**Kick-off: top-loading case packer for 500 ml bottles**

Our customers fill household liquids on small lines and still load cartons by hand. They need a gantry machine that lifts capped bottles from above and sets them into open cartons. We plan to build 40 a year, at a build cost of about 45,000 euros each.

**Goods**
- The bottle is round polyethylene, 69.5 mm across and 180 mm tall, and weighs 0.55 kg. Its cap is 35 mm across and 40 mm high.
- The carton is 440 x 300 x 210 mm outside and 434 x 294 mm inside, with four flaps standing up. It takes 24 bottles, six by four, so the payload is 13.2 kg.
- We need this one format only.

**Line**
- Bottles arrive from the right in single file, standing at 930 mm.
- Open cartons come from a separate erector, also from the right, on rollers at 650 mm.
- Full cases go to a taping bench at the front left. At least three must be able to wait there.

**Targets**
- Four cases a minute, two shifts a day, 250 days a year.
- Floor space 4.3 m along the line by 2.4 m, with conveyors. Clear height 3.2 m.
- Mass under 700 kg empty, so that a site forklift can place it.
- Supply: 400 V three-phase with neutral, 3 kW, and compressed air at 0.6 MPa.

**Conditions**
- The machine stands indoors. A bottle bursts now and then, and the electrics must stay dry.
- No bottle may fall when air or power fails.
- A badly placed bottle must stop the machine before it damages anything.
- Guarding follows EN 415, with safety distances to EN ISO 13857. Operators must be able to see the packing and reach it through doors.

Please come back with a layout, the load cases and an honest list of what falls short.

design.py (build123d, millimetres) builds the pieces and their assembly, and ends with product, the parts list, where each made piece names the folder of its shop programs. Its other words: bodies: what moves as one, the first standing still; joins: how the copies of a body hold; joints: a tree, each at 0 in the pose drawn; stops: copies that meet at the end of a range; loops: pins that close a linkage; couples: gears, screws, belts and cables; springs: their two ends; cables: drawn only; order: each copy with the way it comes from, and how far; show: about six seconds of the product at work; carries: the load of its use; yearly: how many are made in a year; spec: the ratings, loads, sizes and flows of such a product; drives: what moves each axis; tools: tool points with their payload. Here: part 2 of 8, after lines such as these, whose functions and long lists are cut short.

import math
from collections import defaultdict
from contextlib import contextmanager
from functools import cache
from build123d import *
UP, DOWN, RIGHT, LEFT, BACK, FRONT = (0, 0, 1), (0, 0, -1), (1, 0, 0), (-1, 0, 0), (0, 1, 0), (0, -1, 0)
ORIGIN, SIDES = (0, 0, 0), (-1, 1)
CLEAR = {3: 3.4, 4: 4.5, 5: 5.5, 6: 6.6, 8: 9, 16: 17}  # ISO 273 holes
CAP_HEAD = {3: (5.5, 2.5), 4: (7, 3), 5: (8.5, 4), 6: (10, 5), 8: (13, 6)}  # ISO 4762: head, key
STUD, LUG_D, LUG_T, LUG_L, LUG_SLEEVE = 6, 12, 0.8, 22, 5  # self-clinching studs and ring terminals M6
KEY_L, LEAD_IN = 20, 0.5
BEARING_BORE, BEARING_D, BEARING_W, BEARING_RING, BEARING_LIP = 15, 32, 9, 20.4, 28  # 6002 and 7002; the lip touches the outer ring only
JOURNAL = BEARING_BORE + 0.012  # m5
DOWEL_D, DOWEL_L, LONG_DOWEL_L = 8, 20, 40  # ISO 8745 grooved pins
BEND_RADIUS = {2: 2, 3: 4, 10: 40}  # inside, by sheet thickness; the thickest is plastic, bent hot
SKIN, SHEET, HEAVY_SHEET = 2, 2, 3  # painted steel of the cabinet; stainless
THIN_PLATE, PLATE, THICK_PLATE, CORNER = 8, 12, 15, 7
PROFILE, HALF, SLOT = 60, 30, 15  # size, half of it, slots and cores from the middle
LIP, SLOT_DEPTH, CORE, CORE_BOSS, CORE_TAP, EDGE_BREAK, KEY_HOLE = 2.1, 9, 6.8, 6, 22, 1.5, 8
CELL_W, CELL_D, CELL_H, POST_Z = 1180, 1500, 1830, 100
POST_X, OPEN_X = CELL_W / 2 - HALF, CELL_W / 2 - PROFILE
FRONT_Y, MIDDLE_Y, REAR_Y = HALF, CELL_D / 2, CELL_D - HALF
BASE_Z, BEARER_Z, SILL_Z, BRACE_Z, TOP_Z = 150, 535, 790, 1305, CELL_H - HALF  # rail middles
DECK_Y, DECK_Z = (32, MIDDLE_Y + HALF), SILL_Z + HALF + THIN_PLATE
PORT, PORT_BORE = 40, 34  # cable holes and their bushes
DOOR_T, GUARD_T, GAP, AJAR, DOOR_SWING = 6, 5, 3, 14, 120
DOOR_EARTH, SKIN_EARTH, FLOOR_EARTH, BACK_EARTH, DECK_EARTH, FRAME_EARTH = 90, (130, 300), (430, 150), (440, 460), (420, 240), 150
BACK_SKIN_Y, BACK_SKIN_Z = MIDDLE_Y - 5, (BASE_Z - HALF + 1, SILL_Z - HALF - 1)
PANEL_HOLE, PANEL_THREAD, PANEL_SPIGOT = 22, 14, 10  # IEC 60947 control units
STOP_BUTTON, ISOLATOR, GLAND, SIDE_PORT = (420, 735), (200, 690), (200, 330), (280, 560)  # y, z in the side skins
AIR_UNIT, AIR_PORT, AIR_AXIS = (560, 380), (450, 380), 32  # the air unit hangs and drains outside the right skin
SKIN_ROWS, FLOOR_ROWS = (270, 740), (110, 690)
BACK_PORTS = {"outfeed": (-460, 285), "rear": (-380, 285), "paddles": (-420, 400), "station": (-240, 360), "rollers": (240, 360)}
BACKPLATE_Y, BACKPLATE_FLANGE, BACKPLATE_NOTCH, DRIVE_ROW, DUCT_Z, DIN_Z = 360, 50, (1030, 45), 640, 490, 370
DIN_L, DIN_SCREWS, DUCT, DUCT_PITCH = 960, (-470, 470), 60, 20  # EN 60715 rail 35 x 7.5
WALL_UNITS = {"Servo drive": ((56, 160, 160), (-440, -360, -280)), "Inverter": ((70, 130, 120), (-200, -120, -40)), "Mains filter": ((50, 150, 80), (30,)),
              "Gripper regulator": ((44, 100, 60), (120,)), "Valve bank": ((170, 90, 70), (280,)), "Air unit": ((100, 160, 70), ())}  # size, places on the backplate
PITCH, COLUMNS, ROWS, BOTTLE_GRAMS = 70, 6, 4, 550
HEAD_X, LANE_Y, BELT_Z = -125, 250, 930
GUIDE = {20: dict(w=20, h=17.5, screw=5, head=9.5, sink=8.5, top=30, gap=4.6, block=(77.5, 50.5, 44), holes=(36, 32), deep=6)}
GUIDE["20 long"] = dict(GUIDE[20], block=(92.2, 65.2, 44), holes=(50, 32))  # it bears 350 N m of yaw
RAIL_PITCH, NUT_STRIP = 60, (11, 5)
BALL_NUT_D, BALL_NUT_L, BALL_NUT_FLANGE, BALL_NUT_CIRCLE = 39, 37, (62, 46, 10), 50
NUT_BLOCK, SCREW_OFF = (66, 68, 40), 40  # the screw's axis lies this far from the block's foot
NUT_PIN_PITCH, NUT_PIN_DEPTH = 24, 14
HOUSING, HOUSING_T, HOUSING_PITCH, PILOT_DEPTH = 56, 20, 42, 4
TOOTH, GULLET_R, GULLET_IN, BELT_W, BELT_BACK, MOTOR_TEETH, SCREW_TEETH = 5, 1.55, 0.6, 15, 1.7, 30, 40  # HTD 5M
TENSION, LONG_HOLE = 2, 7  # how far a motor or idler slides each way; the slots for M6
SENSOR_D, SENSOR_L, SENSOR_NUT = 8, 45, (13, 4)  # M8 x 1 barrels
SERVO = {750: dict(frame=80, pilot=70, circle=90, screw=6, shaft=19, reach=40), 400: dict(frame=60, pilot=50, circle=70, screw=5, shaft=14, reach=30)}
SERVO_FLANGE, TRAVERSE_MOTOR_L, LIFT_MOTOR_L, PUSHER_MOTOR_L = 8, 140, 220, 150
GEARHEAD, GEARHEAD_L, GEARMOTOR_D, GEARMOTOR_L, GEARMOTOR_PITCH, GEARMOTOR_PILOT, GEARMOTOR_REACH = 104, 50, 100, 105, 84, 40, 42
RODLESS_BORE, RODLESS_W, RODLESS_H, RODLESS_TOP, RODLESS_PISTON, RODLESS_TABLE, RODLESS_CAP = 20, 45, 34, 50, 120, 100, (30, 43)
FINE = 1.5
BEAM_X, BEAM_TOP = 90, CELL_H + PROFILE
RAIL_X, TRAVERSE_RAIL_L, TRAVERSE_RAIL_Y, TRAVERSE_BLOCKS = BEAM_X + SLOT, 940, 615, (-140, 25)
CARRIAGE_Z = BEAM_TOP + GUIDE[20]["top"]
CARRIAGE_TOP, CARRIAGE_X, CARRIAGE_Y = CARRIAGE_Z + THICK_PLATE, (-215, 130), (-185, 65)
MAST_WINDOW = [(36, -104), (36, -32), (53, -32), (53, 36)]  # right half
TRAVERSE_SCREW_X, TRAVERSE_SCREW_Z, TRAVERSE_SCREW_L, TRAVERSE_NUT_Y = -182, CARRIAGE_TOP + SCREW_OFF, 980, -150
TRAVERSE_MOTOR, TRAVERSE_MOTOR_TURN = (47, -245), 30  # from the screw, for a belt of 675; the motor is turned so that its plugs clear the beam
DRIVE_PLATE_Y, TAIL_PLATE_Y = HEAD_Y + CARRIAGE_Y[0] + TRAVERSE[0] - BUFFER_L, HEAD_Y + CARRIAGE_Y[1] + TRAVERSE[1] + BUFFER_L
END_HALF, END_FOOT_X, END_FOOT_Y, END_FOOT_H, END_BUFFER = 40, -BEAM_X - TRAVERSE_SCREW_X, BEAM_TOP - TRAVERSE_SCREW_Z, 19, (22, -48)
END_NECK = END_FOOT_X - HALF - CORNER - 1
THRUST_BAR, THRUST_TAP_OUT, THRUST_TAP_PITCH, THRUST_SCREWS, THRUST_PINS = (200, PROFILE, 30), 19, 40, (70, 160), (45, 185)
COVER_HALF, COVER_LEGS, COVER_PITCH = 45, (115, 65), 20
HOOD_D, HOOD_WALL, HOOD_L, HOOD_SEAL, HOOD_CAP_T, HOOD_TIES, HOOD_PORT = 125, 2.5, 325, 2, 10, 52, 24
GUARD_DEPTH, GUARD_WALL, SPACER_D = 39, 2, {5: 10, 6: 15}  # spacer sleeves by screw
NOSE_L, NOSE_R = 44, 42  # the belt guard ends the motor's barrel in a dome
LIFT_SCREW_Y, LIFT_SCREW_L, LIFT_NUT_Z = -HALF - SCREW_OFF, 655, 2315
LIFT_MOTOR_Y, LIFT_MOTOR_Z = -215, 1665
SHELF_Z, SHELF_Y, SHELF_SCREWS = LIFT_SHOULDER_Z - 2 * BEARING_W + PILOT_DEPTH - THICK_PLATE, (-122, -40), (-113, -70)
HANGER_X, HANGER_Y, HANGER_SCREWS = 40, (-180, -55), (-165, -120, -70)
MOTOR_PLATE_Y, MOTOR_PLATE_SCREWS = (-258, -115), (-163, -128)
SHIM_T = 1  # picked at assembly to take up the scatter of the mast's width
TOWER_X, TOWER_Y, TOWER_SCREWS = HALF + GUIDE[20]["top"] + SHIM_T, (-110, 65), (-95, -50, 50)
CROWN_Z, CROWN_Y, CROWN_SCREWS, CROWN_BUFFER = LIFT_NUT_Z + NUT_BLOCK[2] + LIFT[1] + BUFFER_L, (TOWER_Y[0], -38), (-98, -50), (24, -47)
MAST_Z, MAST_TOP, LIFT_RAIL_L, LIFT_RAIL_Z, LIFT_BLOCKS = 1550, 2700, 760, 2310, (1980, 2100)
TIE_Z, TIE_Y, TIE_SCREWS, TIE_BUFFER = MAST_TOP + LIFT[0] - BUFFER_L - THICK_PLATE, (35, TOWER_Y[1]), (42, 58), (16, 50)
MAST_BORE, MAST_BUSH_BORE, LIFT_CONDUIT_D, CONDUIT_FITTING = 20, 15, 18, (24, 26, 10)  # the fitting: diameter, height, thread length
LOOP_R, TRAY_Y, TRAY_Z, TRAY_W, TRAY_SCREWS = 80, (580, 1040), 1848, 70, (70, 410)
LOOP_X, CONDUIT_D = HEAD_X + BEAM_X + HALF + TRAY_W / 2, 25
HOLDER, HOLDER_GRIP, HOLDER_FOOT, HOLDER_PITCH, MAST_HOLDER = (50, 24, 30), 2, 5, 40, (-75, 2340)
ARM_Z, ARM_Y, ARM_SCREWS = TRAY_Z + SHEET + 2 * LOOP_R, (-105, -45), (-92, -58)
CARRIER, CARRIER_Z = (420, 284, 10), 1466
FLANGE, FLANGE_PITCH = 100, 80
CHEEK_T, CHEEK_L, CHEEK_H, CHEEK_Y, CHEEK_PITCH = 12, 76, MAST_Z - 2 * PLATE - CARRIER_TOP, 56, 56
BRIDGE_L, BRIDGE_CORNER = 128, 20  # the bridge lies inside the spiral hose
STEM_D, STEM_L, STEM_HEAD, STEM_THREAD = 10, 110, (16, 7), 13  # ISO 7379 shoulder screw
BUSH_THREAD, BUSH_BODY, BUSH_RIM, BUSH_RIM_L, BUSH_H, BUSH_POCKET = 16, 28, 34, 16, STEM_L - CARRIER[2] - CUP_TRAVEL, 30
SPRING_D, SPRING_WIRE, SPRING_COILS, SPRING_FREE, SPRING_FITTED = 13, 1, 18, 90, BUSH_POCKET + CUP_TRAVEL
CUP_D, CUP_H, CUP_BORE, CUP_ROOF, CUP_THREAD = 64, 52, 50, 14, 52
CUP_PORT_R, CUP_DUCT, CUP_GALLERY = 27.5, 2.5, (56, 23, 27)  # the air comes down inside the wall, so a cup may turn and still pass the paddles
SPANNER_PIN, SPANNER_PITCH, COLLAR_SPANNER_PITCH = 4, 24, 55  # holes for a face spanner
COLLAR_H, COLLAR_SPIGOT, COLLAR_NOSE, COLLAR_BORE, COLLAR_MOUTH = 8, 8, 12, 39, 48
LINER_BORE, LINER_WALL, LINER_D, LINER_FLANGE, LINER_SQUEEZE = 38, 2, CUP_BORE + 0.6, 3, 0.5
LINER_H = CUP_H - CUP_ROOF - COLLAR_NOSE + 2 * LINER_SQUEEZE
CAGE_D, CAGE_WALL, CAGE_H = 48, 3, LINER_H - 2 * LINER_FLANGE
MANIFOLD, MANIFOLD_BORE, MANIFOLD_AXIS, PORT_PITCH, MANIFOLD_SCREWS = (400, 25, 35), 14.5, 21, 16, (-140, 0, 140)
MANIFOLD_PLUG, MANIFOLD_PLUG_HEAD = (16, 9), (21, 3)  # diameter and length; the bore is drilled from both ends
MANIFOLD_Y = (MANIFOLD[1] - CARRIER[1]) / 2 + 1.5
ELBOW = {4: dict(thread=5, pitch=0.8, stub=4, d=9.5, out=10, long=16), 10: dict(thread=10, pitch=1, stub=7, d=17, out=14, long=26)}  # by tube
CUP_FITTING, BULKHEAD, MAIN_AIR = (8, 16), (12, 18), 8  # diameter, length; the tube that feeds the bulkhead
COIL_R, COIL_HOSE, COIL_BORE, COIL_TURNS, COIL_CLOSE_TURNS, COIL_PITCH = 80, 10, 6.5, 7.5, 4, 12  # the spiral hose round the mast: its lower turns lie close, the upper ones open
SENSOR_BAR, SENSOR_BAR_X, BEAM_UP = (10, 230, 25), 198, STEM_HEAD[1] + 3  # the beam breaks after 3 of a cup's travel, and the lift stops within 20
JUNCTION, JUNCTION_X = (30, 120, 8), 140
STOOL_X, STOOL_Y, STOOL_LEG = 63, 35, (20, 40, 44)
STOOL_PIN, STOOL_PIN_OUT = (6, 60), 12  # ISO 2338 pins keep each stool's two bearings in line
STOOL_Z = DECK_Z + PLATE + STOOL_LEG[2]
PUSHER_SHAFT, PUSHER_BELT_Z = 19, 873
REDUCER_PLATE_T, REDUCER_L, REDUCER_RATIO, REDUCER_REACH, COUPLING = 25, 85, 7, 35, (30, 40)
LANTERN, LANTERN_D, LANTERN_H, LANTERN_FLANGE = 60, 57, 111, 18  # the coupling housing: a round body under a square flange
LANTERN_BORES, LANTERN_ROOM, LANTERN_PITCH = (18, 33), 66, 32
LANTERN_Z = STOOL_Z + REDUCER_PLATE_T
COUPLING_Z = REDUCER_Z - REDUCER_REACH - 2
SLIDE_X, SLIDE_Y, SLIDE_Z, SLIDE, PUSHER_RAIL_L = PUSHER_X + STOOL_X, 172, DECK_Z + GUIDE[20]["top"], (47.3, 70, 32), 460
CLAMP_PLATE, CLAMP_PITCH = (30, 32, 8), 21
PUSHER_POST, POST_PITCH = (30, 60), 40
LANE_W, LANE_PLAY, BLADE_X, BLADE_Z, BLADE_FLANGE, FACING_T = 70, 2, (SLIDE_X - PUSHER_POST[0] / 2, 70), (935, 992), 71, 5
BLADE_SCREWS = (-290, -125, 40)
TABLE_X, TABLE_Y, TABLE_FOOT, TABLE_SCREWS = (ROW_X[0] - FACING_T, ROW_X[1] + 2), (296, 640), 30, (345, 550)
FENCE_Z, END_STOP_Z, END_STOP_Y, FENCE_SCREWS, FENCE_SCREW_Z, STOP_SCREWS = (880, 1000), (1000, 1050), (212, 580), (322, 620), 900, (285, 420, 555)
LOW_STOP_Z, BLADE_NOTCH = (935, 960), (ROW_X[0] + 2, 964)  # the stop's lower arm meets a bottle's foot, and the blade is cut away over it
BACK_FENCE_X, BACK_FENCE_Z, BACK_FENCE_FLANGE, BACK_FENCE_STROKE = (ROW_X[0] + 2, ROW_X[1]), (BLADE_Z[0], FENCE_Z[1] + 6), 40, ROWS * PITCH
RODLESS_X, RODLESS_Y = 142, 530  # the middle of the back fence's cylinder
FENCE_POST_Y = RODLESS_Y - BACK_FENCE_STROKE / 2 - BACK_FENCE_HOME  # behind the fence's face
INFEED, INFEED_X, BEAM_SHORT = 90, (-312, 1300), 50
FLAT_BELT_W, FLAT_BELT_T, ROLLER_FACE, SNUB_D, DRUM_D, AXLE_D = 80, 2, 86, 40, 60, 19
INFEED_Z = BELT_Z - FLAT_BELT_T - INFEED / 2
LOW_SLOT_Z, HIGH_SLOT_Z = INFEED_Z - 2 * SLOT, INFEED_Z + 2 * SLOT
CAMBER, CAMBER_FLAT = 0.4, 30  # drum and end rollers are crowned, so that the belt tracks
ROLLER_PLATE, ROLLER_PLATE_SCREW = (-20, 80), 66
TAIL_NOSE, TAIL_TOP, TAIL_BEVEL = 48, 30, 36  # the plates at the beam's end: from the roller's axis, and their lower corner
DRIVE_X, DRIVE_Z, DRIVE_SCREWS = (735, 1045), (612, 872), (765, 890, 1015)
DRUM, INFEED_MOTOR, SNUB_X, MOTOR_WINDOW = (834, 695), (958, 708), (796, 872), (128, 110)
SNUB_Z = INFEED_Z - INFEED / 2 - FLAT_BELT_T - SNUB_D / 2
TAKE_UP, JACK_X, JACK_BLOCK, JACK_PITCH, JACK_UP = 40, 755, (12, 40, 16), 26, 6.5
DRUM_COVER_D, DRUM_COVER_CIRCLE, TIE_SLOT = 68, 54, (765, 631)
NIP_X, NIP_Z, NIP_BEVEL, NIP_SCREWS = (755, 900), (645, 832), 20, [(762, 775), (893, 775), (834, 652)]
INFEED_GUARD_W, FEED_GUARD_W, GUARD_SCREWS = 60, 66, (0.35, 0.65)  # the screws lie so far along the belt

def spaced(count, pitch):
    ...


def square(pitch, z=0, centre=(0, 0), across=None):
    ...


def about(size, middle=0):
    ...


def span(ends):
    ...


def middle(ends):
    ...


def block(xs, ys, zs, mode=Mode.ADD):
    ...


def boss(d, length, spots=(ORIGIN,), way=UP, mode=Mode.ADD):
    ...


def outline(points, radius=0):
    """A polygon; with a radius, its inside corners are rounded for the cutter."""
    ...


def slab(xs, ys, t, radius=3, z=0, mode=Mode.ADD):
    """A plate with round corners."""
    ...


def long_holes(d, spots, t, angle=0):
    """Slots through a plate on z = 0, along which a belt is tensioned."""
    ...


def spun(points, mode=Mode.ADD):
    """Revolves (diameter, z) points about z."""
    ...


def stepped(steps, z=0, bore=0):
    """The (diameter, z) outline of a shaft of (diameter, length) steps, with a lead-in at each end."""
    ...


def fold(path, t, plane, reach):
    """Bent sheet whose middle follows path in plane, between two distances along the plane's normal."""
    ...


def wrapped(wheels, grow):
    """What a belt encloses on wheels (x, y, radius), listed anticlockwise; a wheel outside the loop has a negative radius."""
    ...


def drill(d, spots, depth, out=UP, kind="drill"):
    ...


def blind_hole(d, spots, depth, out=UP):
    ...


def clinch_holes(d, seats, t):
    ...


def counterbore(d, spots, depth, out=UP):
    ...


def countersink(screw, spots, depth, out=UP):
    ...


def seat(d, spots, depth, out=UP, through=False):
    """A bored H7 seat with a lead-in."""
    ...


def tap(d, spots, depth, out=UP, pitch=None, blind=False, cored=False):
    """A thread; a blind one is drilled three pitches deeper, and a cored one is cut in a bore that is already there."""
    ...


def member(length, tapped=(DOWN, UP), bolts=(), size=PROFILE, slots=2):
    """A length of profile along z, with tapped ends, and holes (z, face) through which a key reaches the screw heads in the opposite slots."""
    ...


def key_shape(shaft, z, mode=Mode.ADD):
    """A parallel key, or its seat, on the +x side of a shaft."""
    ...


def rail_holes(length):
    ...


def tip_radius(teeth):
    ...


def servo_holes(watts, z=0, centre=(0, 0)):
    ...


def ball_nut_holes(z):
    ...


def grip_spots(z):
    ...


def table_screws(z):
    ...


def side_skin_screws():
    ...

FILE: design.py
def side_skin(controls):
    slab((FRONT_Y, MIDDLE_Y), (0, SILL_Z - BASE_Z), SKIN)
    drill(CLEAR[6], side_skin_screws(), SKIN)
    drill(PANEL_HOLE + 0.5, [(y, z - BASE_Z, SKIN) for y, z in controls], SKIN)
    drill(STUD, [(SKIN_EARTH[0], SKIN_EARTH[1] - BASE_Z, SKIN)], SKIN)


def make_left_skin():
    with BuildPart() as skin:
        side_skin([STOP_BUTTON])
    return skin.part


def air_unit_rows():
    return about(WALL_UNITS["Air unit"][0][1] + 16, AIR_UNIT[1])


def make_right_skin():
    with BuildPart() as skin:
        side_skin([ISOLATOR, GLAND])
        drill(PORT, [(y, z - BASE_Z, SKIN) for y, z in (SIDE_PORT, AIR_PORT)], SKIN)
        drill(CLEAR[4], [(AIR_UNIT[0], z - BASE_Z, SKIN) for z in air_unit_rows()], SKIN)
        with BuildSketch():  # vents
            with Locations((middle((BACKPLATE_Y, MIDDLE_Y)), DRIVE_ROW - BASE_Z)), GridLocations(0, 16, 1, 8):
                SlotOverall(140, 6)
        extrude(amount=SKIN, mode=Mode.SUBTRACT)
    return skin.part


def back_skin_screws(side):
    return [(side * (OPEN_X - SKIN), z - BASE_Z, BACK_SKIN_Y - MIDDLE_Y - SLOT) for z in SKIN_ROWS]


def make_back_skin():
    """It stands between the middle posts; its inner face lies on z = 0."""
    x, mid, flange = OPEN_X - SKIN / 2, -SKIN / 2, BACK_SKIN_Y - MIDDLE_Y - HALF
    with BuildPart() as skin:
        fold([(-x, flange), (-x, mid), (x, mid), (x, flange)], SKIN, Plane.XZ, [BASE_Z - z for z in BACK_SKIN_Z[::-1]])
        for s in SIDES:
            drill(CLEAR[6], back_skin_screws(s), SKIN, (-s, 0, 0))
        drill(PORT, [(x, z - BASE_Z, 0) for x, z in BACK_PORTS.values()], SKIN)
        drill(STUD, [(BACK_EARTH[0], BACK_EARTH[1] - BASE_Z, 0)], SKIN)
    return skin.part


def floor_skin_screws():
    return [(s * (POST_X - SLOT), y, 0) for s in SIDES for y in FLOOR_ROWS]


def make_floor_skin():
    with BuildPart() as skin:
        slab(about(2 * POST_X), (PROFILE + 1, MIDDLE_Y + HALF), SKIN)
        drill(CLEAR[6], floor_skin_screws(), SKIN, DOWN)
        drill(STUD, [(*FLOOR_EARTH, SKIN)], SKIN)
        with BuildSketch():  # air inlet under the drives
            with Locations((0, BACKPLATE_Y - 100)), GridLocations(40, 0, 12, 1):
                SlotOverall(120, 6, rotation=90)
        extrude(amount=SKIN, mode=Mode.SUBTRACT)
    return skin.part


def wall_unit_screws(name, x, z):
    return [(x, DRIVE_ROW - BASE_Z + s * (WALL_UNITS[name][0][1] / 2 + 8), z) for s in SIDES]


def backplate_screws(side):
    return [(side * (OPEN_X - SHEET), z - BASE_Z, -HALF) for z in (BASE_Z + SLOT, SILL_Z - SLOT)]


BACKPLATE_NUTS = ([(spot, DOWN) for name, (_, xs) in WALL_UNITS.items() for x in xs for spot in wall_unit_screws(name, x, -SHEET)]
                  + [((x, z - BASE_Z, -SHEET), DOWN) for x in DIN_SCREWS for z in (DIN_Z, DUCT_Z)])


def make_backplate():
    """Its face lies on z = 0; y runs up from the base rail."""
    x, mid = OPEN_X - SHEET / 2, -SHEET / 2
    with BuildPart() as plate:
        fold([(-x, -BACKPLATE_FLANGE), (-x, mid), (x, mid), (x, -BACKPLATE_FLANGE)], SHEET, Plane.XZ, (BASE_Z - SILL_Z, 0))
        slab(about(BACKPLATE_NOTCH[0]), about(2 * BACKPLATE_NOTCH[1], SILL_Z - BASE_Z), -SHEET, 10, mode=Mode.SUBTRACT)  # the field cables pass here
        for s in SIDES:
            drill(CLEAR[6], backplate_screws(s), SHEET, (-s, 0, 0))
        clinch_holes(4, BACKPLATE_NUTS, SHEET)
    return plate.part


# ======== Made pieces: gantry

def make_gantry_beam():
    """Both beams are drilled for the thrust bars' pins; the left one takes them."""
    bar = member(CELL_D, [])
    with BuildPart() as beam:
        add(bar)
        drill(DOWEL_D, [(-HALF, 0, z) for pin in THRUST_PINS for z in (DRIVE_PLATE_Y + pin, TAIL_PLATE_Y - pin)], SLOT_DEPTH, LEFT)
    return beam.part


def nut_strip(length):
    with BuildPart() as strip:
        block(about(length), about(NUT_STRIP[0]), (-NUT_STRIP[1], 0))
        tap(5, [(x, 0, 0) for x in rail_holes(length)], NUT_STRIP[1])
    return strip.part


def make_traverse_nut_strip():
    return nut_strip(TRAVERSE_RAIL_L)


def make_lift_nut_strip():
    return nut_strip(LIFT_RAIL_L)


def end_plate_top():
    """The outline that both end plates of the traverse screw share, clockwise about its axis, down to the sole."""
    toe, instep = END_FOOT_X + HALF, END_FOOT_Y + END_FOOT_H
    return [(-END_HALF, END_HALF - 15), (15 - END_HALF, END_HALF), (END_HALF - 15, END_HALF), (END_HALF, END_HALF - 15), (END_HALF, instep), (toe, instep), (toe, END_FOOT_Y), (END_NECK, END_FOOT_Y)]


def end_plate_screws():
    return [(x, END_FOOT_Y + END_FOOT_H, THICK_PLATE / 2) for x in about(2 * SLOT, END_FOOT_X)]


def thrust_screws(z):
    return [(END_FOOT_X - HALF - THRUST_TAP_OUT, y, z) for y in about(THRUST_TAP_PITCH, END_FOOT_Y - HALF)]


def end_plate_holes(outer):
    """outer: the way that the face looks which is turned from the carriage."""
    countersink(8, thrust_screws(THICK_PLATE * (outer == UP)), THICK_PLATE, outer)
    drill(CLEAR[6], end_plate_screws(), END_FOOT_H, BACK)
    tap(5, [(x, END_HALF, THICK_PLATE / 2) for x in about(COVER_PITCH)], 10, BACK, blind=True)
    tap(6, [(*END_BUFFER, THICK_PLATE)], THICK_PLATE)
    tap(SENSOR_D, [(END_FOOT_X, END_FOOT_Y + END_FOOT_H / 2, THICK_PLATE)], THICK_PLATE, pitch=1)


def fixed_bearing_holes(centre, z, out):
    """The first bearing stands proud of its housing and pilots it in this seat."""
    drill(BEARING_LIP, [(*centre, z)], THICK_PLATE, out)
    seat(BEARING_D, [(*centre, z)], PILOT_DEPTH, out)
    tap(5, square(HOUSING_PITCH, z, centre), THICK_PLATE, out)


def traverse_guard_screws(z):
    x, y = TRAVERSE_MOTOR
    return [(x * k, y * k, z) for k in (0.25, 0.7)]


def round_the_motor(spots):
    return [tuple(Vector(spot).rotate(Axis.Z, TRAVERSE_MOTOR_TURN) + TRAVERSE_MOTOR) for spot in spots]


def make_traverse_drive_plate():
    x, y = TRAVERSE_MOTOR
    rim = outline(end_plate_top() + [(END_NECK, y), (x - END_HALF - CORNER, y)], CORNER)
    with BuildPart() as plate:
        with BuildSketch() as sketch:
            add(rim)
            with Locations((x, y)):
                Circle(HOOD_D / 2)
            fillet([v for v in sketch.vertices() if y + 1 < v.Y < y + HOOD_D / 2 + 1], CORNER)
        extrude(amount=THICK_PLATE)
        end_plate_holes(UP)
        fixed_bearing_holes((0, 0), 0, DOWN)
        long_holes(SERVO[750]["pilot"] + 0.2, [(x, y)], THICK_PLATE, 90)
        long_holes(LONG_HOLE, round_the_motor(servo_holes(750)), THICK_PLATE, 90)
        tap(5, traverse_guard_screws(THICK_PLATE) + round_the_motor([(s * HOOD_TIES, 0, THICK_PLATE) for s in SIDES]), THICK_PLATE)
    return plate.part


def make_traverse_tail_plate():
    with BuildPart() as plate:
        extrude(outline(end_plate_top() + [(END_NECK, END_FOOT_Y - PROFILE), (END_HALF / 2, END_FOOT_Y - PROFILE), (-END_HALF, -END_HALF / 2)], CORNER), THICK_PLATE)
        end_plate_holes(DOWN)
        seat(BEARING_D, [(0, 0, THICK_PLATE)], THICK_PLATE, through=True)
    return plate.part


def thrust_bar_screws():
    return [(x, s * SLOT, THRUST_BAR[2]) for x in THRUST_SCREWS for s in SIDES]


def make_thrust_bar():
    """It lies on the beam's side, backs an end plate on x = 0, and pins the screw's thrust and the buffer's blow into the beam."""
    long, high, t = THRUST_BAR
    with BuildPart() as bar:
        block((0, long), about(high), (0, t))
        drill(CLEAR[6], thrust_bar_screws(), t)
        drill(DOWEL_D, [(x, 0, t) for x in THRUST_PINS], t)
        tap(8, [(0, y, THRUST_TAP_OUT) for y in about(THRUST_TAP_PITCH)], 18, LEFT, blind=True)
    return bar.part


COVER_SCREWS = [(x, y, END_HALF + SHEET) for x in about(COVER_PITCH) for y in (DRIVE_PLATE_Y - THICK_PLATE / 2, TAIL_PLATE_Y + THICK_PLATE / 2)]


def make_screw_cover():
    """It lies over the traverse screw, its nut and both buffers."""
    top, (left, right), lap = END_HALF + SHEET / 2, COVER_LEGS, THICK_PLATE + 5
    with BuildPart() as cover:
        fold([(-COVER_HALF, top - left), (-COVER_HALF, top), (COVER_HALF, top), (COVER_HALF, top - right)], SHEET, Plane.XZ, (-TAIL_PLATE_Y - lap, lap - DRIVE_PLATE_Y))
        drill(CLEAR[5], COVER_SCREWS, SHEET)
    return cover.part


def folded_guard(xs, ys, depth, screws, top=None):
    """A tray that stands on its rim on z = 0. top: how deep its flange at ys[1] is, if not like the others."""
    mid, relieved, back = SHEET / 2, SHEET + BEND_RADIUS[SHEET] + 1, depth - SHEET / 2
    (left, right), (low, high) = [(a + mid, b - mid) for a, b in (xs, ys)]
    upper = [(ys[1], back)] if top == 0 else [(high, back), (high, depth - (top or depth))]
    fold([(left, 0), (left, back), (right, back), (right, 0)], SHEET, Plane.XZ, (relieved * (top != 0) - ys[1], -ys[0] - relieved))
    fold([(low, 0), (low, back), *upper], SHEET, Plane.YZ, (xs[0] + relieved, xs[1] - relieved))
    drill(CLEAR[5], screws, SHEET)


def make_traverse_belt_guard():
    """The domed nose of the motor's barrel, and a shell round the belt that rises from it."""
    wheels, screws = [(0, 0, tip_radius(SCREW_TEETH) + 6), (*TRAVERSE_MOTOR, tip_radius(MOTOR_TEETH) + 7)], traverse_guard_screws(GUARD_DEPTH)
    with BuildPart() as shell:
        for inset, mode in ((0, Mode.ADD), (GUARD_WALL, Mode.SUBTRACT)):
            with BuildPart(mode=mode) as nose:
                boss(HOOD_D - 2 * inset, NOSE_L - inset, [(*TRAVERSE_MOTOR, 0)])
                fillet(nose.edges().sort_by(Axis.Z)[-1], NOSE_R - inset)
            extrude(wrapped(wheels, -inset), GUARD_DEPTH - inset, dir=UP, mode=mode)
        boss(12, GUARD_DEPTH, screws, DOWN)
        drill(CLEAR[5], screws, GUARD_DEPTH)
    return shell.part


def make_motor_hood():
    with BuildPart() as hood:
        boss(HOOD_D, HOOD_L - HOOD_SEAL)
        boss(HOOD_D - 2 * HOOD_WALL, HOOD_L, mode=Mode.SUBTRACT)
        drill(HOOD_PORT, [(0, -HOOD_D / 2, -z - HOOD_SEAL) for _, _, z in servo_sockets(750, TRAVERSE_MOTOR_L)], 2 * HOOD_WALL, FRONT)  # the motor's plugs go in from above
    return hood.part


HOOD_CAP_SHAPE = stepped([(HOOD_D - 2 * HOOD_WALL - 0.6, 4), (HOOD_D + 5, HOOD_CAP_T)], -4, HOOD_PORT)


def make_hood_cap():
    with BuildPart() as cap:
        spun(HOOD_CAP_SHAPE)
        drill(CLEAR[5], [(s * HOOD_TIES, 0, HOOD_CAP_T) for s in SIDES], HOOD_CAP_T + 4)
        drill(10, square(HOOD_D / 2, HOOD_CAP_T), HOOD_CAP_T + 4)  # vents
    return cap.part


def make_bearing_housing():
    with BuildPart() as housing:
        slab(about(HOUSING), about(HOUSING), HOUSING_T, 6)
        drill(BEARING_LIP, [ORIGIN], HOUSING_T, DOWN)
        seat(BEARING_D, [ORIGIN], 2 * BEARING_W - PILOT_DEPTH, DOWN)
        drill(CLEAR[5], square(HOUSING_PITCH, HOUSING_T), HOUSING_T)
    return housing.part


def nut_pins(start):
    """Where the two pins that carry a nut block's thrust lie along its screw."""
    return about(NUT_PIN_PITCH, start + NUT_BLOCK[2] / 2)


def make_nut_block():
    wide, high, long = NUT_BLOCK
    with BuildPart() as holder:
        slab(about(wide), (SCREW_OFF - high, SCREW_OFF), long)
        seat(BALL_NUT_D, [ORIGIN], long, DOWN, through=True)
        tap(5, ball_nut_holes(0), 12, DOWN, blind=True)
        tap(8, [(s * SLOT, SCREW_OFF, long / 2) for s in SIDES], 17, BACK, blind=True)
        blind_hole(DOWEL_D, [(0, SCREW_OFF, z) for z in nut_pins(0)], NUT_PIN_DEPTH, BACK)
    return holder.part


def traverse_block_screws(z):
    along, across = GUIDE[20]["holes"]
    return [spot for s in SIDES for y in TRAVERSE_BLOCKS for spot in square(across, z, (s * RAIL_X, y), along)]


def pair(x, ys, z):
    return [(s * (x + PLATE / 2), y, z) for s in SIDES for y in ys]


def traverse_nut_screws(z):
    return [(x, TRAVERSE_NUT_Y + NUT_BLOCK[2] / 2, z) for x in about(2 * SLOT, TRAVERSE_SCREW_X)]


def make_carriage_plate():
    t = THICK_PLATE
    with BuildPart() as plate:
        slab(CARRIAGE_X, CARRIAGE_Y, t, CORNER)
        with BuildSketch() as window:
            Polygon(*MAST_WINDOW, *[(-x, y) for x, y in MAST_WINDOW[::-1]], align=None)
            fillet(window.vertices(), CORNER)
        extrude(amount=t, mode=Mode.SUBTRACT)
        drill(CLEAR[5], traverse_block_screws(t), t)
        drill(CLEAR[6], pair(HANGER_X, HANGER_SCREWS, t) + pair(TOWER_X, TOWER_SCREWS, t), t)
        drill(CLEAR[8], traverse_nut_screws(t), t)
        drill(DOWEL_D, [(TRAVERSE_SCREW_X, y, t) for y in nut_pins(TRAVERSE_NUT_Y)], t)
    return plate.part


def make_hanger():
    """x runs to the back from the mast, y up from the motor plate."""
    low = LIFT_MOTOR_Z + PLATE
    high, (front, rear) = CARRIAGE_Z - low, HANGER_Y
    with BuildPart() as plate:
        extrude(outline([(MOTOR_PLATE_Y[0], 0), (rear, 0), (rear, high), (front, high), (MOTOR_PLATE_Y[0], 40)]), PLATE)
        drill(CLEAR[6], [(y, SHELF_Z + THICK_PLATE / 2 - low, PLATE) for y in SHELF_SCREWS], PLATE)
        tap(6, [(y, high, PLATE / 2) for y in HANGER_SCREWS], 17, BACK, blind=True)
        tap(6, [(y, 0, PLATE / 2) for y in MOTOR_PLATE_SCREWS], 16, FRONT, blind=True)
    return plate.part


def make_lift_motor_plate():
    with BuildPart() as plate:
        slab(about(2 * (HANGER_X + PLATE + 2)), MOTOR_PLATE_Y, PLATE)
        seat(SERVO[750]["pilot"], [(0, LIFT_MOTOR_Y, 0)], PLATE, DOWN, through=True)
        tap(6, servo_holes(750, PLATE, (0, LIFT_MOTOR_Y)), PLATE)
        tap(BULKHEAD[0], [(0, MANIFOLD_Y, PLATE)], PLATE, pitch=1)
        long_holes(LONG_HOLE, pair(HANGER_X, MOTOR_PLATE_SCREWS, 0), PLATE, 90)
    return plate.part


def cross_plate(half, ys, screws):
    """A plate that is screwed between two side plates."""
    slab(about(2 * half), ys, THICK_PLATE, 2)
    for s in SIDES:
        tap(6, [(s * half, y, THICK_PLATE / 2) for y in screws], 15, (s, 0, 0), blind=True)


def end_of_travel(x, y):
    """Threads for a buffer and for the limit switch beside it."""
    tap(6, [(-x, y, THICK_PLATE)], THICK_PLATE)
    tap(SENSOR_D, [(x, y, THICK_PLATE)], THICK_PLATE, pitch=1)


def make_bearing_shelf():
    with BuildPart() as plate:
        cross_plate(HANGER_X, SHELF_Y, SHELF_SCREWS)
        fixed_bearing_holes((0, LIFT_SCREW_Y), THICK_PLATE, UP)
    return plate.part


def make_crown_plate():
    with BuildPart() as plate:
        cross_plate(TOWER_X, CROWN_Y, CROWN_SCREWS)
        seat(BEARING_D, [(0, LIFT_SCREW_Y, 0)], THICK_PLATE, DOWN, through=True)
        end_of_travel(*CROWN_BUFFER)
    return plate.part


def make_tower_tie():
    with BuildPart() as plate:
        cross_plate(TOWER_X, TIE_Y, TIE_SCREWS)
        end_of_travel(*TIE_BUFFER)
    return plate.part


def lift_block_screws(z):
    along, across = GUIDE[20]["holes"]
    return [spot for height in LIFT_BLOCKS for spot in square(across, z, (-SLOT, height - CARRIAGE_TOP), along)]


def make_tower():
    """x runs to the back from the mast, y up from the carriage plate."""
    (front, rear), crown, tie = TOWER_Y, CROWN_Z + THICK_PLATE - CARRIAGE_TOP, TIE_Z + THICK_PLATE - CARRIAGE_TOP
    with BuildPart() as plate:
        extrude(outline([(front, 0), (rear, 0), (rear, tie + 10), (CROWN_Y[1], crown + 3), (front, crown + 3)]), PLATE)
        drill(CLEAR[5], lift_block_screws(PLATE), PLATE)
        drill(CLEAR[6], [(y, top - THICK_PLATE / 2, PLATE) for top, ys in ((crown, CROWN_SCREWS), (tie, TIE_SCREWS)) for y in ys], PLATE)
        tap(6, [(y, ARM_Z - 25 - CARRIAGE_TOP, PLATE) for y in ARM_SCREWS], PLATE)
        tap(4, [(y, MAST_HOLDER[1] - CARRIAGE_TOP, PLATE) for y in about(HOLDER_PITCH, MAST_HOLDER[0])], PLATE)
        tap(6, [(y, 0, PLATE / 2) for y in TOWER_SCREWS], 17, FRONT, blind=True)
    return plate.part

def make_lift_shim():
    g = GUIDE[20]
    with BuildPart() as shim:
        slab(about(g["block"][1]), about(g["block"][2]), SHIM_T, 2)
        drill(CLEAR[5], square(g["holes"][0], SHIM_T, across=g["holes"][1]), SHIM_T)
    return shim.part


def make_mast():
    bar, pins = member(MAST_TOP - MAST_Z, bolts=[(LIFT_NUT_Z + NUT_BLOCK[2] / 2 - MAST_Z, BACK)]), nut_pins(LIFT_NUT_Z - MAST_Z)
    with BuildPart() as mast:
        add(bar)
        drill(DOWEL_D, [(0, -HALF, z) for z in pins], SLOT_DEPTH, FRONT)
        drill(DOWEL_D + 0.5, [(0, HALF, z) for z in pins], SLOT_DEPTH, BACK)  # the pins are driven in from behind
    return mast.part


def make_mast_cap():
    """Its tail lands on the lower buffer."""
    with BuildPart() as plate:
        slab(about(PROFILE), (-HALF, TIE_Y[1]), PLATE)
        drill(CLEAR[8], square(2 * SLOT, PLATE), PLATE)
        tap(MAST_BORE, [(0, 0, PLATE)], PLATE, pitch=FINE)
    return plate.part


TRAY_NUTS = [((x, SLOT, 0), DOWN) for x in about(HOLDER_PITCH, TRAY_W / 2)]
ARM_REACH = LOOP_X - HEAD_X - TOWER_X - PLATE
ARM_NUTS = [((x, middle(ARM_Y), -HEAVY_SHEET), DOWN) for x in about(HOLDER_PITCH, ARM_REACH)]


def make_cable_tray():
    mid = SHEET / 2
    with BuildPart() as tray:
        fold([(mid, 40), (mid, mid), (TRAY_W - mid, mid), (TRAY_W - mid, 16)], SHEET, Plane.XZ, (-span(TRAY_Y), 0))
        drill(CLEAR[6], [(SHEET, y, BEAM_TOP - SLOT - TRAY_Z) for y in TRAY_SCREWS], SHEET, RIGHT)
        clinch_holes(4, TRAY_NUTS, SHEET)
    return tray.part


def make_cable_arm():
    mid = HEAVY_SHEET / 2
    with BuildPart() as arm:
        fold([(mid, -40), (mid, -mid), (ARM_REACH + HALF, -mid)], HEAVY_SHEET, Plane.XZ, (-ARM_Y[1], -ARM_Y[0]))
        drill(CLEAR[6], [(HEAVY_SHEET, y, -25) for y in ARM_SCREWS], HEAVY_SHEET, RIGHT)
        clinch_holes(4, ARM_NUTS, HEAVY_SHEET)
    return arm.part


# ======== Made pieces: head

def head_mount(bore):
    drill(bore, [(0, 0, PLATE)], PLATE)
    drill(DOWEL_D, [(x, 0, PLATE) for x in about(FLANGE_PITCH)], PLATE, kind="ream")


def make_mast_flange():
    with BuildPart() as plate:
        slab(about(FLANGE), about(FLANGE), PLATE, CORNER)
        head_mount(MAST_BORE + 2)
        drill(CLEAR[8], square(2 * SLOT, PLATE) + square(FLANGE_PITCH, PLATE), PLATE)
        counterbore(CAP_HEAD[8][0] + 1, square(2 * SLOT), 8.5, DOWN)
    return plate.part


def cheek_screws(z):
    return square(CHEEK_PITCH, z, across=2 * CHEEK_Y)


def make_head_bridge():
    with BuildPart() as plate:
        slab(about(FLANGE), about(BRIDGE_L), PLATE, BRIDGE_CORNER)
        head_mount(MAST_BORE)
        tap(8, square(FLANGE_PITCH, PLATE), PLATE)
        drill(CLEAR[6], cheek_screws(PLATE), PLATE)
    return plate.part


def make_head_cheek():
    with BuildPart() as bar:
        block(about(CHEEK_L), about(CHEEK_T), (0, CHEEK_H))
        drill(CLEAR[6], [(x, 0, CHEEK_H) for x in about(CHEEK_PITCH)], CHEEK_H)
    return bar.part


def make_carrier_plate():
    wide, deep, t = CARRIER
    with BuildPart() as plate:
        slab(about(wide), about(deep), t, 5)
        tap(BUSH_THREAD, grip_spots(t), t, pitch=FINE)
        tap(6, cheek_screws(t), t)
        tap(4, square(2 * SENSOR_BAR_X, t, across=2 * PITCH) + [(JUNCTION_X, y, t) for y in about(JUNCTION[1] - 12)], t)
        drill(CLEAR[5], [(x, MANIFOLD_Y, t) for x in MANIFOLD_SCREWS], t)
    return plate.part


BUSH_OUTSIDE = [(BUSH_RIM - 1, -BUSH_H), (BUSH_RIM, LEAD_IN - BUSH_H), (BUSH_RIM, BUSH_RIM_L - BUSH_H), (BUSH_BODY, BUSH_RIM_L + 3 - BUSH_H),
                (BUSH_BODY, 0), (BUSH_THREAD, 0), (BUSH_THREAD, CARRIER[2] - 1), (BUSH_THREAD - 2, CARRIER[2])]
BUSH_RELIEF = (BUSH_THREAD - 2.2, 0, 3)  # diameter, from, to


def relief(d, start, end, to):
    """The groove at the end of a thread."""
    spun([(d, start), (to, start), (to, end), (d, end)], Mode.SUBTRACT)


def spanner_holes(pitch, z, out):
    blind_hole(SPANNER_PIN, [(0, y, z) for y in about(pitch)], SPANNER_PIN, out)


def make_gripper_bush():
    with BuildPart() as bush:
        spun([*BUSH_OUTSIDE, (STEM_D, CARRIER[2]), (STEM_D, BUSH_POCKET - BUSH_H), (SPRING_D + 1, BUSH_POCKET - BUSH_H), (SPRING_D + 1, -BUSH_H)])
        relief(*BUSH_RELIEF, BUSH_THREAD)
        spanner_holes(SPANNER_PITCH, -BUSH_H, DOWN)
    return bush.part


CUP_OUTSIDE = [(CUP_D, 0), (CUP_D, CUP_H - LEAD_IN), (CUP_D - 2 * LEAD_IN, CUP_H)]
CUP_RELIEF = (CUP_THREAD + 0.4, COLLAR_SPIGOT - 1, COLLAR_SPIGOT + 2)


def make_gripper_cup():
    with BuildPart() as cup:
        spun([*CUP_OUTSIDE, (0, CUP_H), (0, CUP_H - CUP_ROOF), (CUP_BORE, CUP_H - CUP_ROOF), (CUP_BORE, COLLAR_SPIGOT), (CUP_THREAD, COLLAR_SPIGOT), (CUP_THREAD, 0)])
        relief(*CUP_RELIEF, CUP_BORE)
        relief(*CUP_GALLERY, CUP_BORE)
        tap(8, [(0, 0, CUP_H)], CUP_ROOF)
        tap(ELBOW[4]["thread"], [(CUP_PORT_R, 0, CUP_H)], ELBOW[4]["stub"] + 2, blind=True)
        blind_hole(CUP_DUCT, [(CUP_PORT_R, 0, CUP_H)], CUP_H - middle(CUP_GALLERY[1:]))
        spanner_holes(SPANNER_PITCH, CUP_H, UP)
    return cup.part


COLLAR_OUTSIDE = [(CUP_D - 2, -COLLAR_H), (CUP_D, 1 - COLLAR_H), (CUP_D, 0), (CUP_THREAD, 0), (CUP_THREAD, COLLAR_SPIGOT - 1), (CUP_BORE - 0.2, COLLAR_SPIGOT), (CUP_BORE - 0.2, COLLAR_NOSE)]
COLLAR_INSIDE = [(COLLAR_BORE, COLLAR_NOSE), (COLLAR_BORE, 0), (COLLAR_MOUTH, -COLLAR_H)]
COLLAR_RELIEF = (CUP_THREAD - 2.2, 0, 3)


def make_cup_collar():
    with BuildPart() as collar:
        spun(COLLAR_OUTSIDE + COLLAR_INSIDE)
        relief(*COLLAR_RELIEF, CUP_THREAD)
        spanner_holes(COLLAR_SPANNER_PITCH, -COLLAR_H, DOWN)
    return collar.part


def make_cup_liner():
    """A spool of rubber: air behind its thin waist closes it on the cap. It is drawn free; the collar squeezes its flanges by a sixth."""
    half = [(LINER_BORE, 0), (LINER_D, 0), (LINER_D, LINER_FLANGE), (LINER_BORE + 2 * LINER_WALL, LINER_FLANGE)]
    with BuildPart() as liner:
        spun(half + [(d, LINER_H - z) for d, z in half[::-1]])
    return liner.part


def make_liner_cage():
    """It stands between the liner's flanges, and lets the air through."""
    with BuildPart() as cage:
        boss(CAGE_D, CAGE_H)
        boss(CAGE_D - 2 * CAGE_WALL, CAGE_H, mode=Mode.SUBTRACT)
        for s in SIDES:
            drill(3, [(s * CAGE_D / 2, 0, CAGE_H / 2)], CAGE_WALL + 1, (s, 0, 0))
    return cage.part


def make_cup_spring():
    with BuildPart() as spring:
        boss(SPRING_D, SPRING_FITTED)  # the envelope of its coils
        boss(SPRING_D - 2 * SPRING_WIRE, SPRING_FITTED, mode=Mode.SUBTRACT)
    return spring.part


def make_manifold():
    long, deep, high = MANIFOLD
    with BuildPart() as bar:
        block(about(long), about(deep), (0, high))
        for s in SIDES:
            drill(MANIFOLD_BORE, [(s * long / 2, 0, MANIFOLD_AXIS)], long / 2, (s, 0, 0))
            tap(MANIFOLD_PLUG[0], [(s * long / 2, 0, MANIFOLD_AXIS)], MANIFOLD_PLUG[1] + 2 * FINE, (s, 0, 0), pitch=FINE, cored=True)
        tap(ELBOW[4]["thread"], [(x, -deep / 2, MANIFOLD_AXIS) for x in spaced(COLUMNS * ROWS, PORT_PITCH)], deep / 2 - 2, FRONT)
        tap(ELBOW[COIL_HOSE]["thread"], [(0, 0, high)], high - MANIFOLD_AXIS - 4, pitch=ELBOW[COIL_HOSE]["pitch"])
        tap(5, [(x, 0, 0) for x in MANIFOLD_SCREWS], 9, DOWN, blind=True)
    return bar.part


def make_sensor_bar():
    thick, long, high = SENSOR_BAR
    with BuildPart() as bar:
        block(about(thick), about(long), (0, high))
        drill(CLEAR[4], [(0, s * PITCH, high) for s in SIDES], high)
        tap(SENSOR_D, [(thick / 2, y, BEAM_UP) for y in spaced(ROWS, PITCH)], thick, RIGHT, pitch=1)
    return bar.part


# ======== Made pieces: collator

def stool_holes(t):
    drill(BEARING_LIP, [(0, 0, t)], t)
    seat(BEARING_D, [(0, 0, t)], BEARING_W)
    drill(CLEAR[6], [(s * STOOL_X, STOOL_Y, t) for s in SIDES], t)
    drill(STOOL_PIN[0], [(s * STOOL_X, STOOL_Y + STOOL_PIN_OUT, t) for s in SIDES], t, kind="ream")


def stool_wing():
    """One half of a stool's outline, which leaves the slide its way."""
    nose, wing, (near, far) = LANTERN / 2 + 1, STOOL_X + STOOL_LEG[0] / 2, about(STOOL_LEG[1], STOOL_Y)
    return [(nose, -nose), (nose, near), (wing, near), (wing, far)]


def make_stool_plate():
    """Below each pusher pulley, and above the idler; the bearing goes in from z = PLATE."""
    half = stool_wing()
    with BuildPart() as plate:
        extrude(outline(half + [(-x, y) for x, y in half[::-1]], CORNER), PLATE)
        stool_holes(PLATE)
    return plate.part


def make_reducer_plate():
    """The top of the driven stool, drawn upside down."""
    half, t = stool_wing(), REDUCER_PLATE_T
    (_, nose), (wing, far) = half[0], half[-1]
    with BuildPart() as plate:
        extrude(outline([(-x, y) for x, y in half] + [(wing, far), (wing, nose)], CORNER), t)
        stool_holes(t)
        drill(CLEAR[5], square(LANTERN_PITCH, t), t)
        counterbore(CAP_HEAD[5][0] + 0.5, square(LANTERN_PITCH, t), 5)
    return plate.part


def make_stool_leg():
    wide, deep, high = STOOL_LEG
    with BuildPart() as leg:
        block(about(wide), about(deep), (0, high))
        drill(CLEAR[6], [(0, 0, high)], high)
        drill(STOOL_PIN[0], [(0, STOOL_PIN_OUT, high)], high, kind="ream")
        tap(6, [(0, -deep / 2, PUSHER_BELT_Z - DECK_Z - PLATE)], 9, FRONT, blind=True)
    return leg.part


IDLER_SHAFT_STEPS = [(JOURNAL, BEARING_W), (PUSHER_SHAFT, STOOL_LEG[2]), (JOURNAL, BEARING_W)]
IDLER_SHAFT_SHAPE = stepped(IDLER_SHAFT_STEPS, -BEARING_W)
PUSHER_SHAFT_SHAPE = stepped(IDLER_SHAFT_STEPS + [(SERVO[400]["shaft"], COUPLING_Z - 2 - STOOL_Z - BEARING_W)], -BEARING_W)
PUSHER_KEY_Z = PUSHER_BELT_Z - DECK_Z - PLATE - 4


def keyed(shape, d, z):
    with BuildPart() as shaft:
        spun(shape)
        key_shape(d, z, Mode.SUBTRACT)
    return shaft.part


def make_pusher_shaft():
    return keyed(PUSHER_SHAFT_SHAPE, PUSHER_SHAFT, PUSHER_KEY_Z)


def make_idler_shaft():
    return keyed(IDLER_SHAFT_SHAPE, PUSHER_SHAFT, PUSHER_KEY_Z)


LANTERN_OUTSIDE = stepped([(BEARING_LIP - 0.04, PILOT_DEPTH), (LANTERN_D, LANTERN_H - LANTERN_FLANGE)], -PILOT_DEPTH)[1:5] + [(LANTERN_D, LANTERN_H - LANTERN_FLANGE)]
LANTERN_SEAT = [(SERVO[400]["pilot"] + 2 * LEAD_IN, LANTERN_H), (SERVO[400]["pilot"], LANTERN_H - LEAD_IN), (SERVO[400]["pilot"], LANTERN_H - PILOT_DEPTH - 1)]


def make_coupling_housing():
    """Its spigot centres it over the stool's upper bearing, and its recess takes the reducer's pilot."""
    (shaft, room), floor = LANTERN_BORES, LANTERN_H - LANTERN_ROOM
    with BuildPart() as housing:
        spun([(0, -PILOT_DEPTH), *LANTERN_OUTSIDE, (0, LANTERN_H - LANTERN_FLANGE)])
        block(about(LANTERN), about(LANTERN), (LANTERN_H - LANTERN_FLANGE, LANTERN_H))
        spun([(0, LANTERN_H), *LANTERN_SEAT, (room, LANTERN_SEAT[-1][1]), (room, floor), (shaft, floor), (shaft, -PILOT_DEPTH), (0, -PILOT_DEPTH)], Mode.SUBTRACT)
        tap(5, servo_holes(400, LANTERN_H), 10, blind=True)
        tap(5, square(LANTERN_PITCH), 12, DOWN, blind=True)
        drill(12, [(0, -LANTERN_D / 2, COUPLING_Z - 12 - LANTERN_Z)], (LANTERN_D - room) / 2 + 2, FRONT)  # for the key of the coupling's clamp screw
    return housing.part


def post_screws(z, centre=(0, 0)):
    return [(centre[0], y, z) for y in about(POST_PITCH, centre[1])]


def slide_screws(z):
    along, across = GUIDE["20 long"]["holes"]
    return square(across, z, across=along)


def make_pusher_slide():
    wide, long, high = SLIDE
    with BuildPart() as slide:
        slab(about(wide), about(long), high)
        drill(CLEAR[5], slide_screws(high), high)
        counterbore(CAP_HEAD[5][0] + 1, slide_screws(high), 7)
        tap(8, post_screws(high), 20, blind=True)
        tap(4, [(-wide / 2, 0, z - SLIDE_Z) for z in about(CLAMP_PITCH, PUSHER_BELT_Z)], 9, LEFT, blind=True)
    return slide.part


def bolted_post(high):
    with BuildPart() as post:
        block(about(PUSHER_POST[0]), about(PUSHER_POST[1]), (0, high))
        for z, out in ((0, DOWN), (high, UP)):
            drill(CLEAR[8], post_screws(z), high / 2 + 1, out)
    return post.part


def make_pusher_post():
    return bolted_post(BLADE_Z[1] - HEAVY_SHEET - SLIDE_Z - SLIDE[2])


def make_fence_post():
    return bolted_post(BACK_FENCE_Z[1] - HEAVY_SHEET - DECK_Z - RODLESS_TOP)


def make_back_fence():
    """The rear wall of the first row, which the rows push back before them. Its face lies on y = 0, its lower edge on z = 0."""
    (left, right), t, high = BACK_FENCE_X, HEAVY_SHEET, span(BACK_FENCE_Z)
    (near, far), end, bend = about(PUSHER_POST[1], FENCE_POST_Y), RODLESS_X + PUSHER_POST[0] / 2, BACK_FENCE_FLANGE / 2
    with BuildPart() as fence:
        fold([(t / 2, 0), (t / 2, high - t / 2), (bend, high - t / 2)], t, Plane.YZ, BACK_FENCE_X)
        with BuildSketch(Plane.XY.offset(high - t)) as flange:
            Polygon((left, bend), (right, bend), (end, near), (end, far), (right, far), (left, BACK_FENCE_FLANGE), align=None)
            fillet([v for v in flange.vertices() if v.Y > bend + 1], 5)
        extrude(amount=t)
        drill(CLEAR[6], post_screws(high, (RODLESS_X, FENCE_POST_Y)), t)
    return fence.part


def make_pusher_blade():
    """Its face lies on y = 0, its lower edge on z = 0."""
    mid, high = HEAVY_SHEET / 2, span(BLADE_Z)
    with BuildPart() as blade:
        fold([(-mid, 0), (-mid, high - mid), (-BLADE_FLANGE, high - mid)], HEAVY_SHEET, Plane.YZ, BLADE_X)
        with BuildSketch(Plane.XZ):
            with Locations((BLADE_X[0], 0)):
                RectangleRounded(2 * (BLADE_NOTCH[0] - BLADE_X[0]), 2 * (BLADE_NOTCH[1] - BLADE_Z[0]), 3)
        extrude(amount=HEAVY_SHEET, mode=Mode.SUBTRACT)
        drill(CLEAR[8], post_screws(high, (SLIDE_X, SLIDE_Y - LANE_Y + LANE_W / 2 + FACING_T)), HEAVY_SHEET)
        drill(CLEAR[4], [(x, 0, 25) for x in BLADE_SCREWS], HEAVY_SHEET, BACK)
    return blade.part


def make_blade_facing():
    with BuildPart() as strip:
        block((BLADE_NOTCH[0], BLADE_X[1]), about(50), (0, FACING_T))
        countersink(4, [(x, 0, FACING_T) for x in BLADE_SCREWS], FACING_T)
    return strip.part


TABLE_NUTS = [((x - s * SHEET, y, FENCE_SCREW_Z - DECK_Z), (-s, 0, 0)) for s, x in zip(SIDES, TABLE_X) for y in FENCE_SCREWS]


def make_collating_table():
    (left, right), mid, top = TABLE_X, SHEET / 2, BELT_Z - DECK_Z - SHEET / 2
    with BuildPart() as table:
        fold([(left - TABLE_FOOT, mid), (left + mid, mid), (left + mid, top), (right - mid, top), (right - mid, mid), (right + TABLE_FOOT, mid)], SHEET, Plane.XZ, (-TABLE_Y[1], -TABLE_Y[0]))
        drill(CLEAR[6], table_screws(SHEET), SHEET)
        clinch_holes(6, TABLE_NUTS, SHEET)
    return table.part


def make_side_fence():
    with BuildPart() as fence:
        slab((TABLE_Y[0] + 2, TABLE_Y[1]), (0, span(FENCE_Z)), HEAVY_SHEET, 8)
        drill(CLEAR[6], [(y, FENCE_SCREW_Z - FENCE_Z[0], HEAVY_SHEET) for y in FENCE_SCREWS], HEAVY_SHEET)
    return fence.part


def make_end_stop():
    """The blade passes between its two arms; x runs to the back, y up from its lower edge."""
    (tip, neck), (toe, heel) = END_STOP_Y, (TABLE_Y[0] + 2, TABLE_Y[1])
    low, instep, under, top = [z - FENCE_Z[0] for z in (*LOW_STOP_Z, *END_STOP_Z)]
    with BuildPart() as plate:
        extrude(outline([(toe, 0), (heel, 0), (heel, top), (tip, top), (tip, under), (neck, under), (neck, instep), (tip, instep), (tip, low), (toe, low)], CORNER), PLATE)
        drill(CLEAR[6], [(y, FENCE_SCREW_Z - FENCE_Z[0], PLATE) for y in FENCE_SCREWS], PLATE)
        tap(4, [(y, middle(arm), PLATE) for y in STOP_SCREWS for arm in ((low, instep), (under, top))], PLATE)
        tap(SENSOR_D, [(LANE_Y, (under + top) / 2, PLATE)], PLATE, pitch=1)
    return plate.part


def make_stop_facing():
    with BuildPart() as strip:
        block(END_STOP_Y, about(span(END_STOP_Z)), (0, FACING_T))
        countersink(4, [(y, 0, FACING_T) for y in STOP_SCREWS], FACING_T)
        drill(CLEAR[8], [(LANE_Y, 0, FACING_T)], FACING_T)
    return strip.part


def make_lower_stop_facing():
    with BuildPart() as strip:
        block(END_STOP_Y, about(span(LOW_STOP_Z)), (0, FACING_T))
        countersink(4, [(y, 0, FACING_T) for y in STOP_SCREWS], FACING_T)
    return strip.part


# ======== Made pieces: infeed

def make_infeed_beam():
    return member(span(INFEED_X) - 2 * BEAM_SHORT, [], size=INFEED, slots=3)


def roller_plate_holes(rows):
    drill(CLEAR[8], [(0, 0, THIN_PLATE)], THIN_PLATE)
    drill(CLEAR[6], [(ROLLER_PLATE_SCREW, z - INFEED_Z, THIN_PLATE) for z in rows], THIN_PLATE)


def make_roller_plate():
    with BuildPart() as plate:
        slab(ROLLER_PLATE, (DECK_Z - INFEED_Z, INFEED / 2 - 2), THIN_PLATE)
        roller_plate_holes((LOW_SLOT_Z, HIGH_SLOT_Z))
    return plate.part


def make_tail_roller_plate():
    low, end = DECK_Z - INFEED_Z, ROLLER_PLATE[1]
    with BuildPart() as plate:
        extrude(outline([(TAIL_BEVEL - TAIL_NOSE, low), (end, low), (end, TAIL_TOP), (-TAIL_NOSE, TAIL_TOP), (-TAIL_NOSE, low + TAIL_BEVEL)]), THIN_PLATE)
        fillet(plate.edges().filter_by(Axis.Z), 4)
        roller_plate_holes((LOW_SLOT_Z, INFEED_Z))
    return plate.part


ROLLER_SEAT = BEARING_D - 0.02  # N7, as the outer ring turns
ROLLER_INSIDE = [(BEARING_D + 2 * LEAD_IN, ROLLER_FACE / 2), (ROLLER_SEAT, ROLLER_FACE / 2 - LEAD_IN), (ROLLER_SEAT, ROLLER_FACE / 2 - BEARING_W), (25, ROLLER_FACE / 2 - BEARING_W)]


def crowned(shape, d):
    """An outline that rises from both sides to this diameter about z = 0."""
    return [p for p in shape if p[1] < 0] + [(d, z) for z in about(CAMBER_FLAT)] + [p for p in shape if p[1] > 0]


def roller_outside(d):
    return stepped([(d, ROLLER_FACE)], -ROLLER_FACE / 2)[1:-1]


END_ROLLER_OUTSIDE = crowned(roller_outside(INFEED - 2 * CAMBER), INFEED)


def belt_roller(outside):
    with BuildPart() as roller:
        spun(outside + ROLLER_INSIDE + [(across, -z) for across, z in ROLLER_INSIDE[::-1]])
    return roller.part


def make_end_roller():
    return belt_roller(END_ROLLER_OUTSIDE)


def make_snub_roller():
    return belt_roller(roller_outside(SNUB_D))


AXLE_SEAT = (INFEED - ROLLER_FACE) / 2 + BEARING_W
AXLE_SHAPE = stepped([(JOURNAL, AXLE_SEAT), (AXLE_D, INFEED - 2 * AXLE_SEAT), (JOURNAL, AXLE_SEAT)], -INFEED / 2)


def make_roller_axle():
    with BuildPart() as axle:
        spun(AXLE_SHAPE)
        for s in SIDES:
            tap(8, [(0, 0, s * INFEED / 2)], 15, (0, 0, s), blind=True)
    return axle.part


DRUM_NECK = (INFEED - ROLLER_FACE) / 2
DRUM_SHAPE = crowned(stepped([(JOURNAL, PLATE), (AXLE_D, DRUM_NECK), (DRUM_D - 2 * CAMBER, ROLLER_FACE), (AXLE_D, DRUM_NECK), (JOURNAL, GEARMOTOR_REACH)], -INFEED / 2 - PLATE), DRUM_D)
DRUM_KEY_Z = INFEED / 2 + GEARMOTOR_REACH - KEY_L / 2 - 3


def make_drive_drum():
    return keyed(DRUM_SHAPE, BEARING_BORE, DRUM_KEY_Z)


def drive_spot(x, z, t):
    """A point of the infeed's drive plates, whose origin lies on the drum's axis."""
    return x - DRUM[0], z - DRUM[1], t


def nip_guard_screws(t):
    return [drive_spot(x, z, t) for x, z in NIP_SCREWS]


def infeed_plate(inside, out):
    slab([x - DRUM[0] for x in DRIVE_X], [z - DRUM[1] for z in DRIVE_Z], PLATE)
    slab(about(TAKE_UP, SNUB_X[0] - DRUM[0]), about(CLEAR[8], SNUB_Z - DRUM[1]), PLATE, 4, mode=Mode.SUBTRACT)
    drill(BEARING_LIP, [(0, 0, inside)], PLATE, out)
    seat(BEARING_D, [(0, 0, inside)], BEARING_W, out)
    drill(CLEAR[8], [drive_spot(SNUB_X[1], SNUB_Z, PLATE)], PLATE)
    drill(CLEAR[6], [drive_spot(x, LOW_SLOT_Z, PLATE) for x in DRIVE_SCREWS], PLATE)
    tap(5, [drive_spot(JACK_X, z, PLATE) for z in about(JACK_PITCH, SNUB_Z)], PLATE)


def drum_cover_screws(z):
    return [(x * DRUM_COVER_CIRCLE / 2, y * DRUM_COVER_CIRCLE / 2, z) for x, y, _ in (RIGHT, BACK, LEFT, FRONT)]


def make_drum_cover():
    """A clear lid over the drum's front bearing."""
    with BuildPart() as lid:
        boss(DRUM_COVER_D, GUARD_T)
        drill(CLEAR[4], drum_cover_screws(GUARD_T), GUARD_T)
    return lid.part


def make_infeed_front_plate():
    x, y, _ = drive_spot(*INFEED_MOTOR, 0)
    with BuildPart() as plate:
        infeed_plate(0, DOWN)
        slab(about(MOTOR_WINDOW[0], x + 10), about(MOTOR_WINDOW[1], y), PLATE, CORNER, mode=Mode.SUBTRACT)
        slab(about(LONG_HOLE, TIE_SLOT[0] - DRUM[0]), about(28, TIE_SLOT[1] - DRUM[1]), PLATE, 3.4, mode=Mode.SUBTRACT)
        tap(5, nip_guard_screws(PLATE), PLATE)
        tap(4, drum_cover_screws(PLATE), PLATE)
    return plate.part


def infeed_guard_screws(z):
    x, y, _ = drive_spot(*INFEED_MOTOR, 0)
    return [(x * k, y * k, z) for k in GUARD_SCREWS]
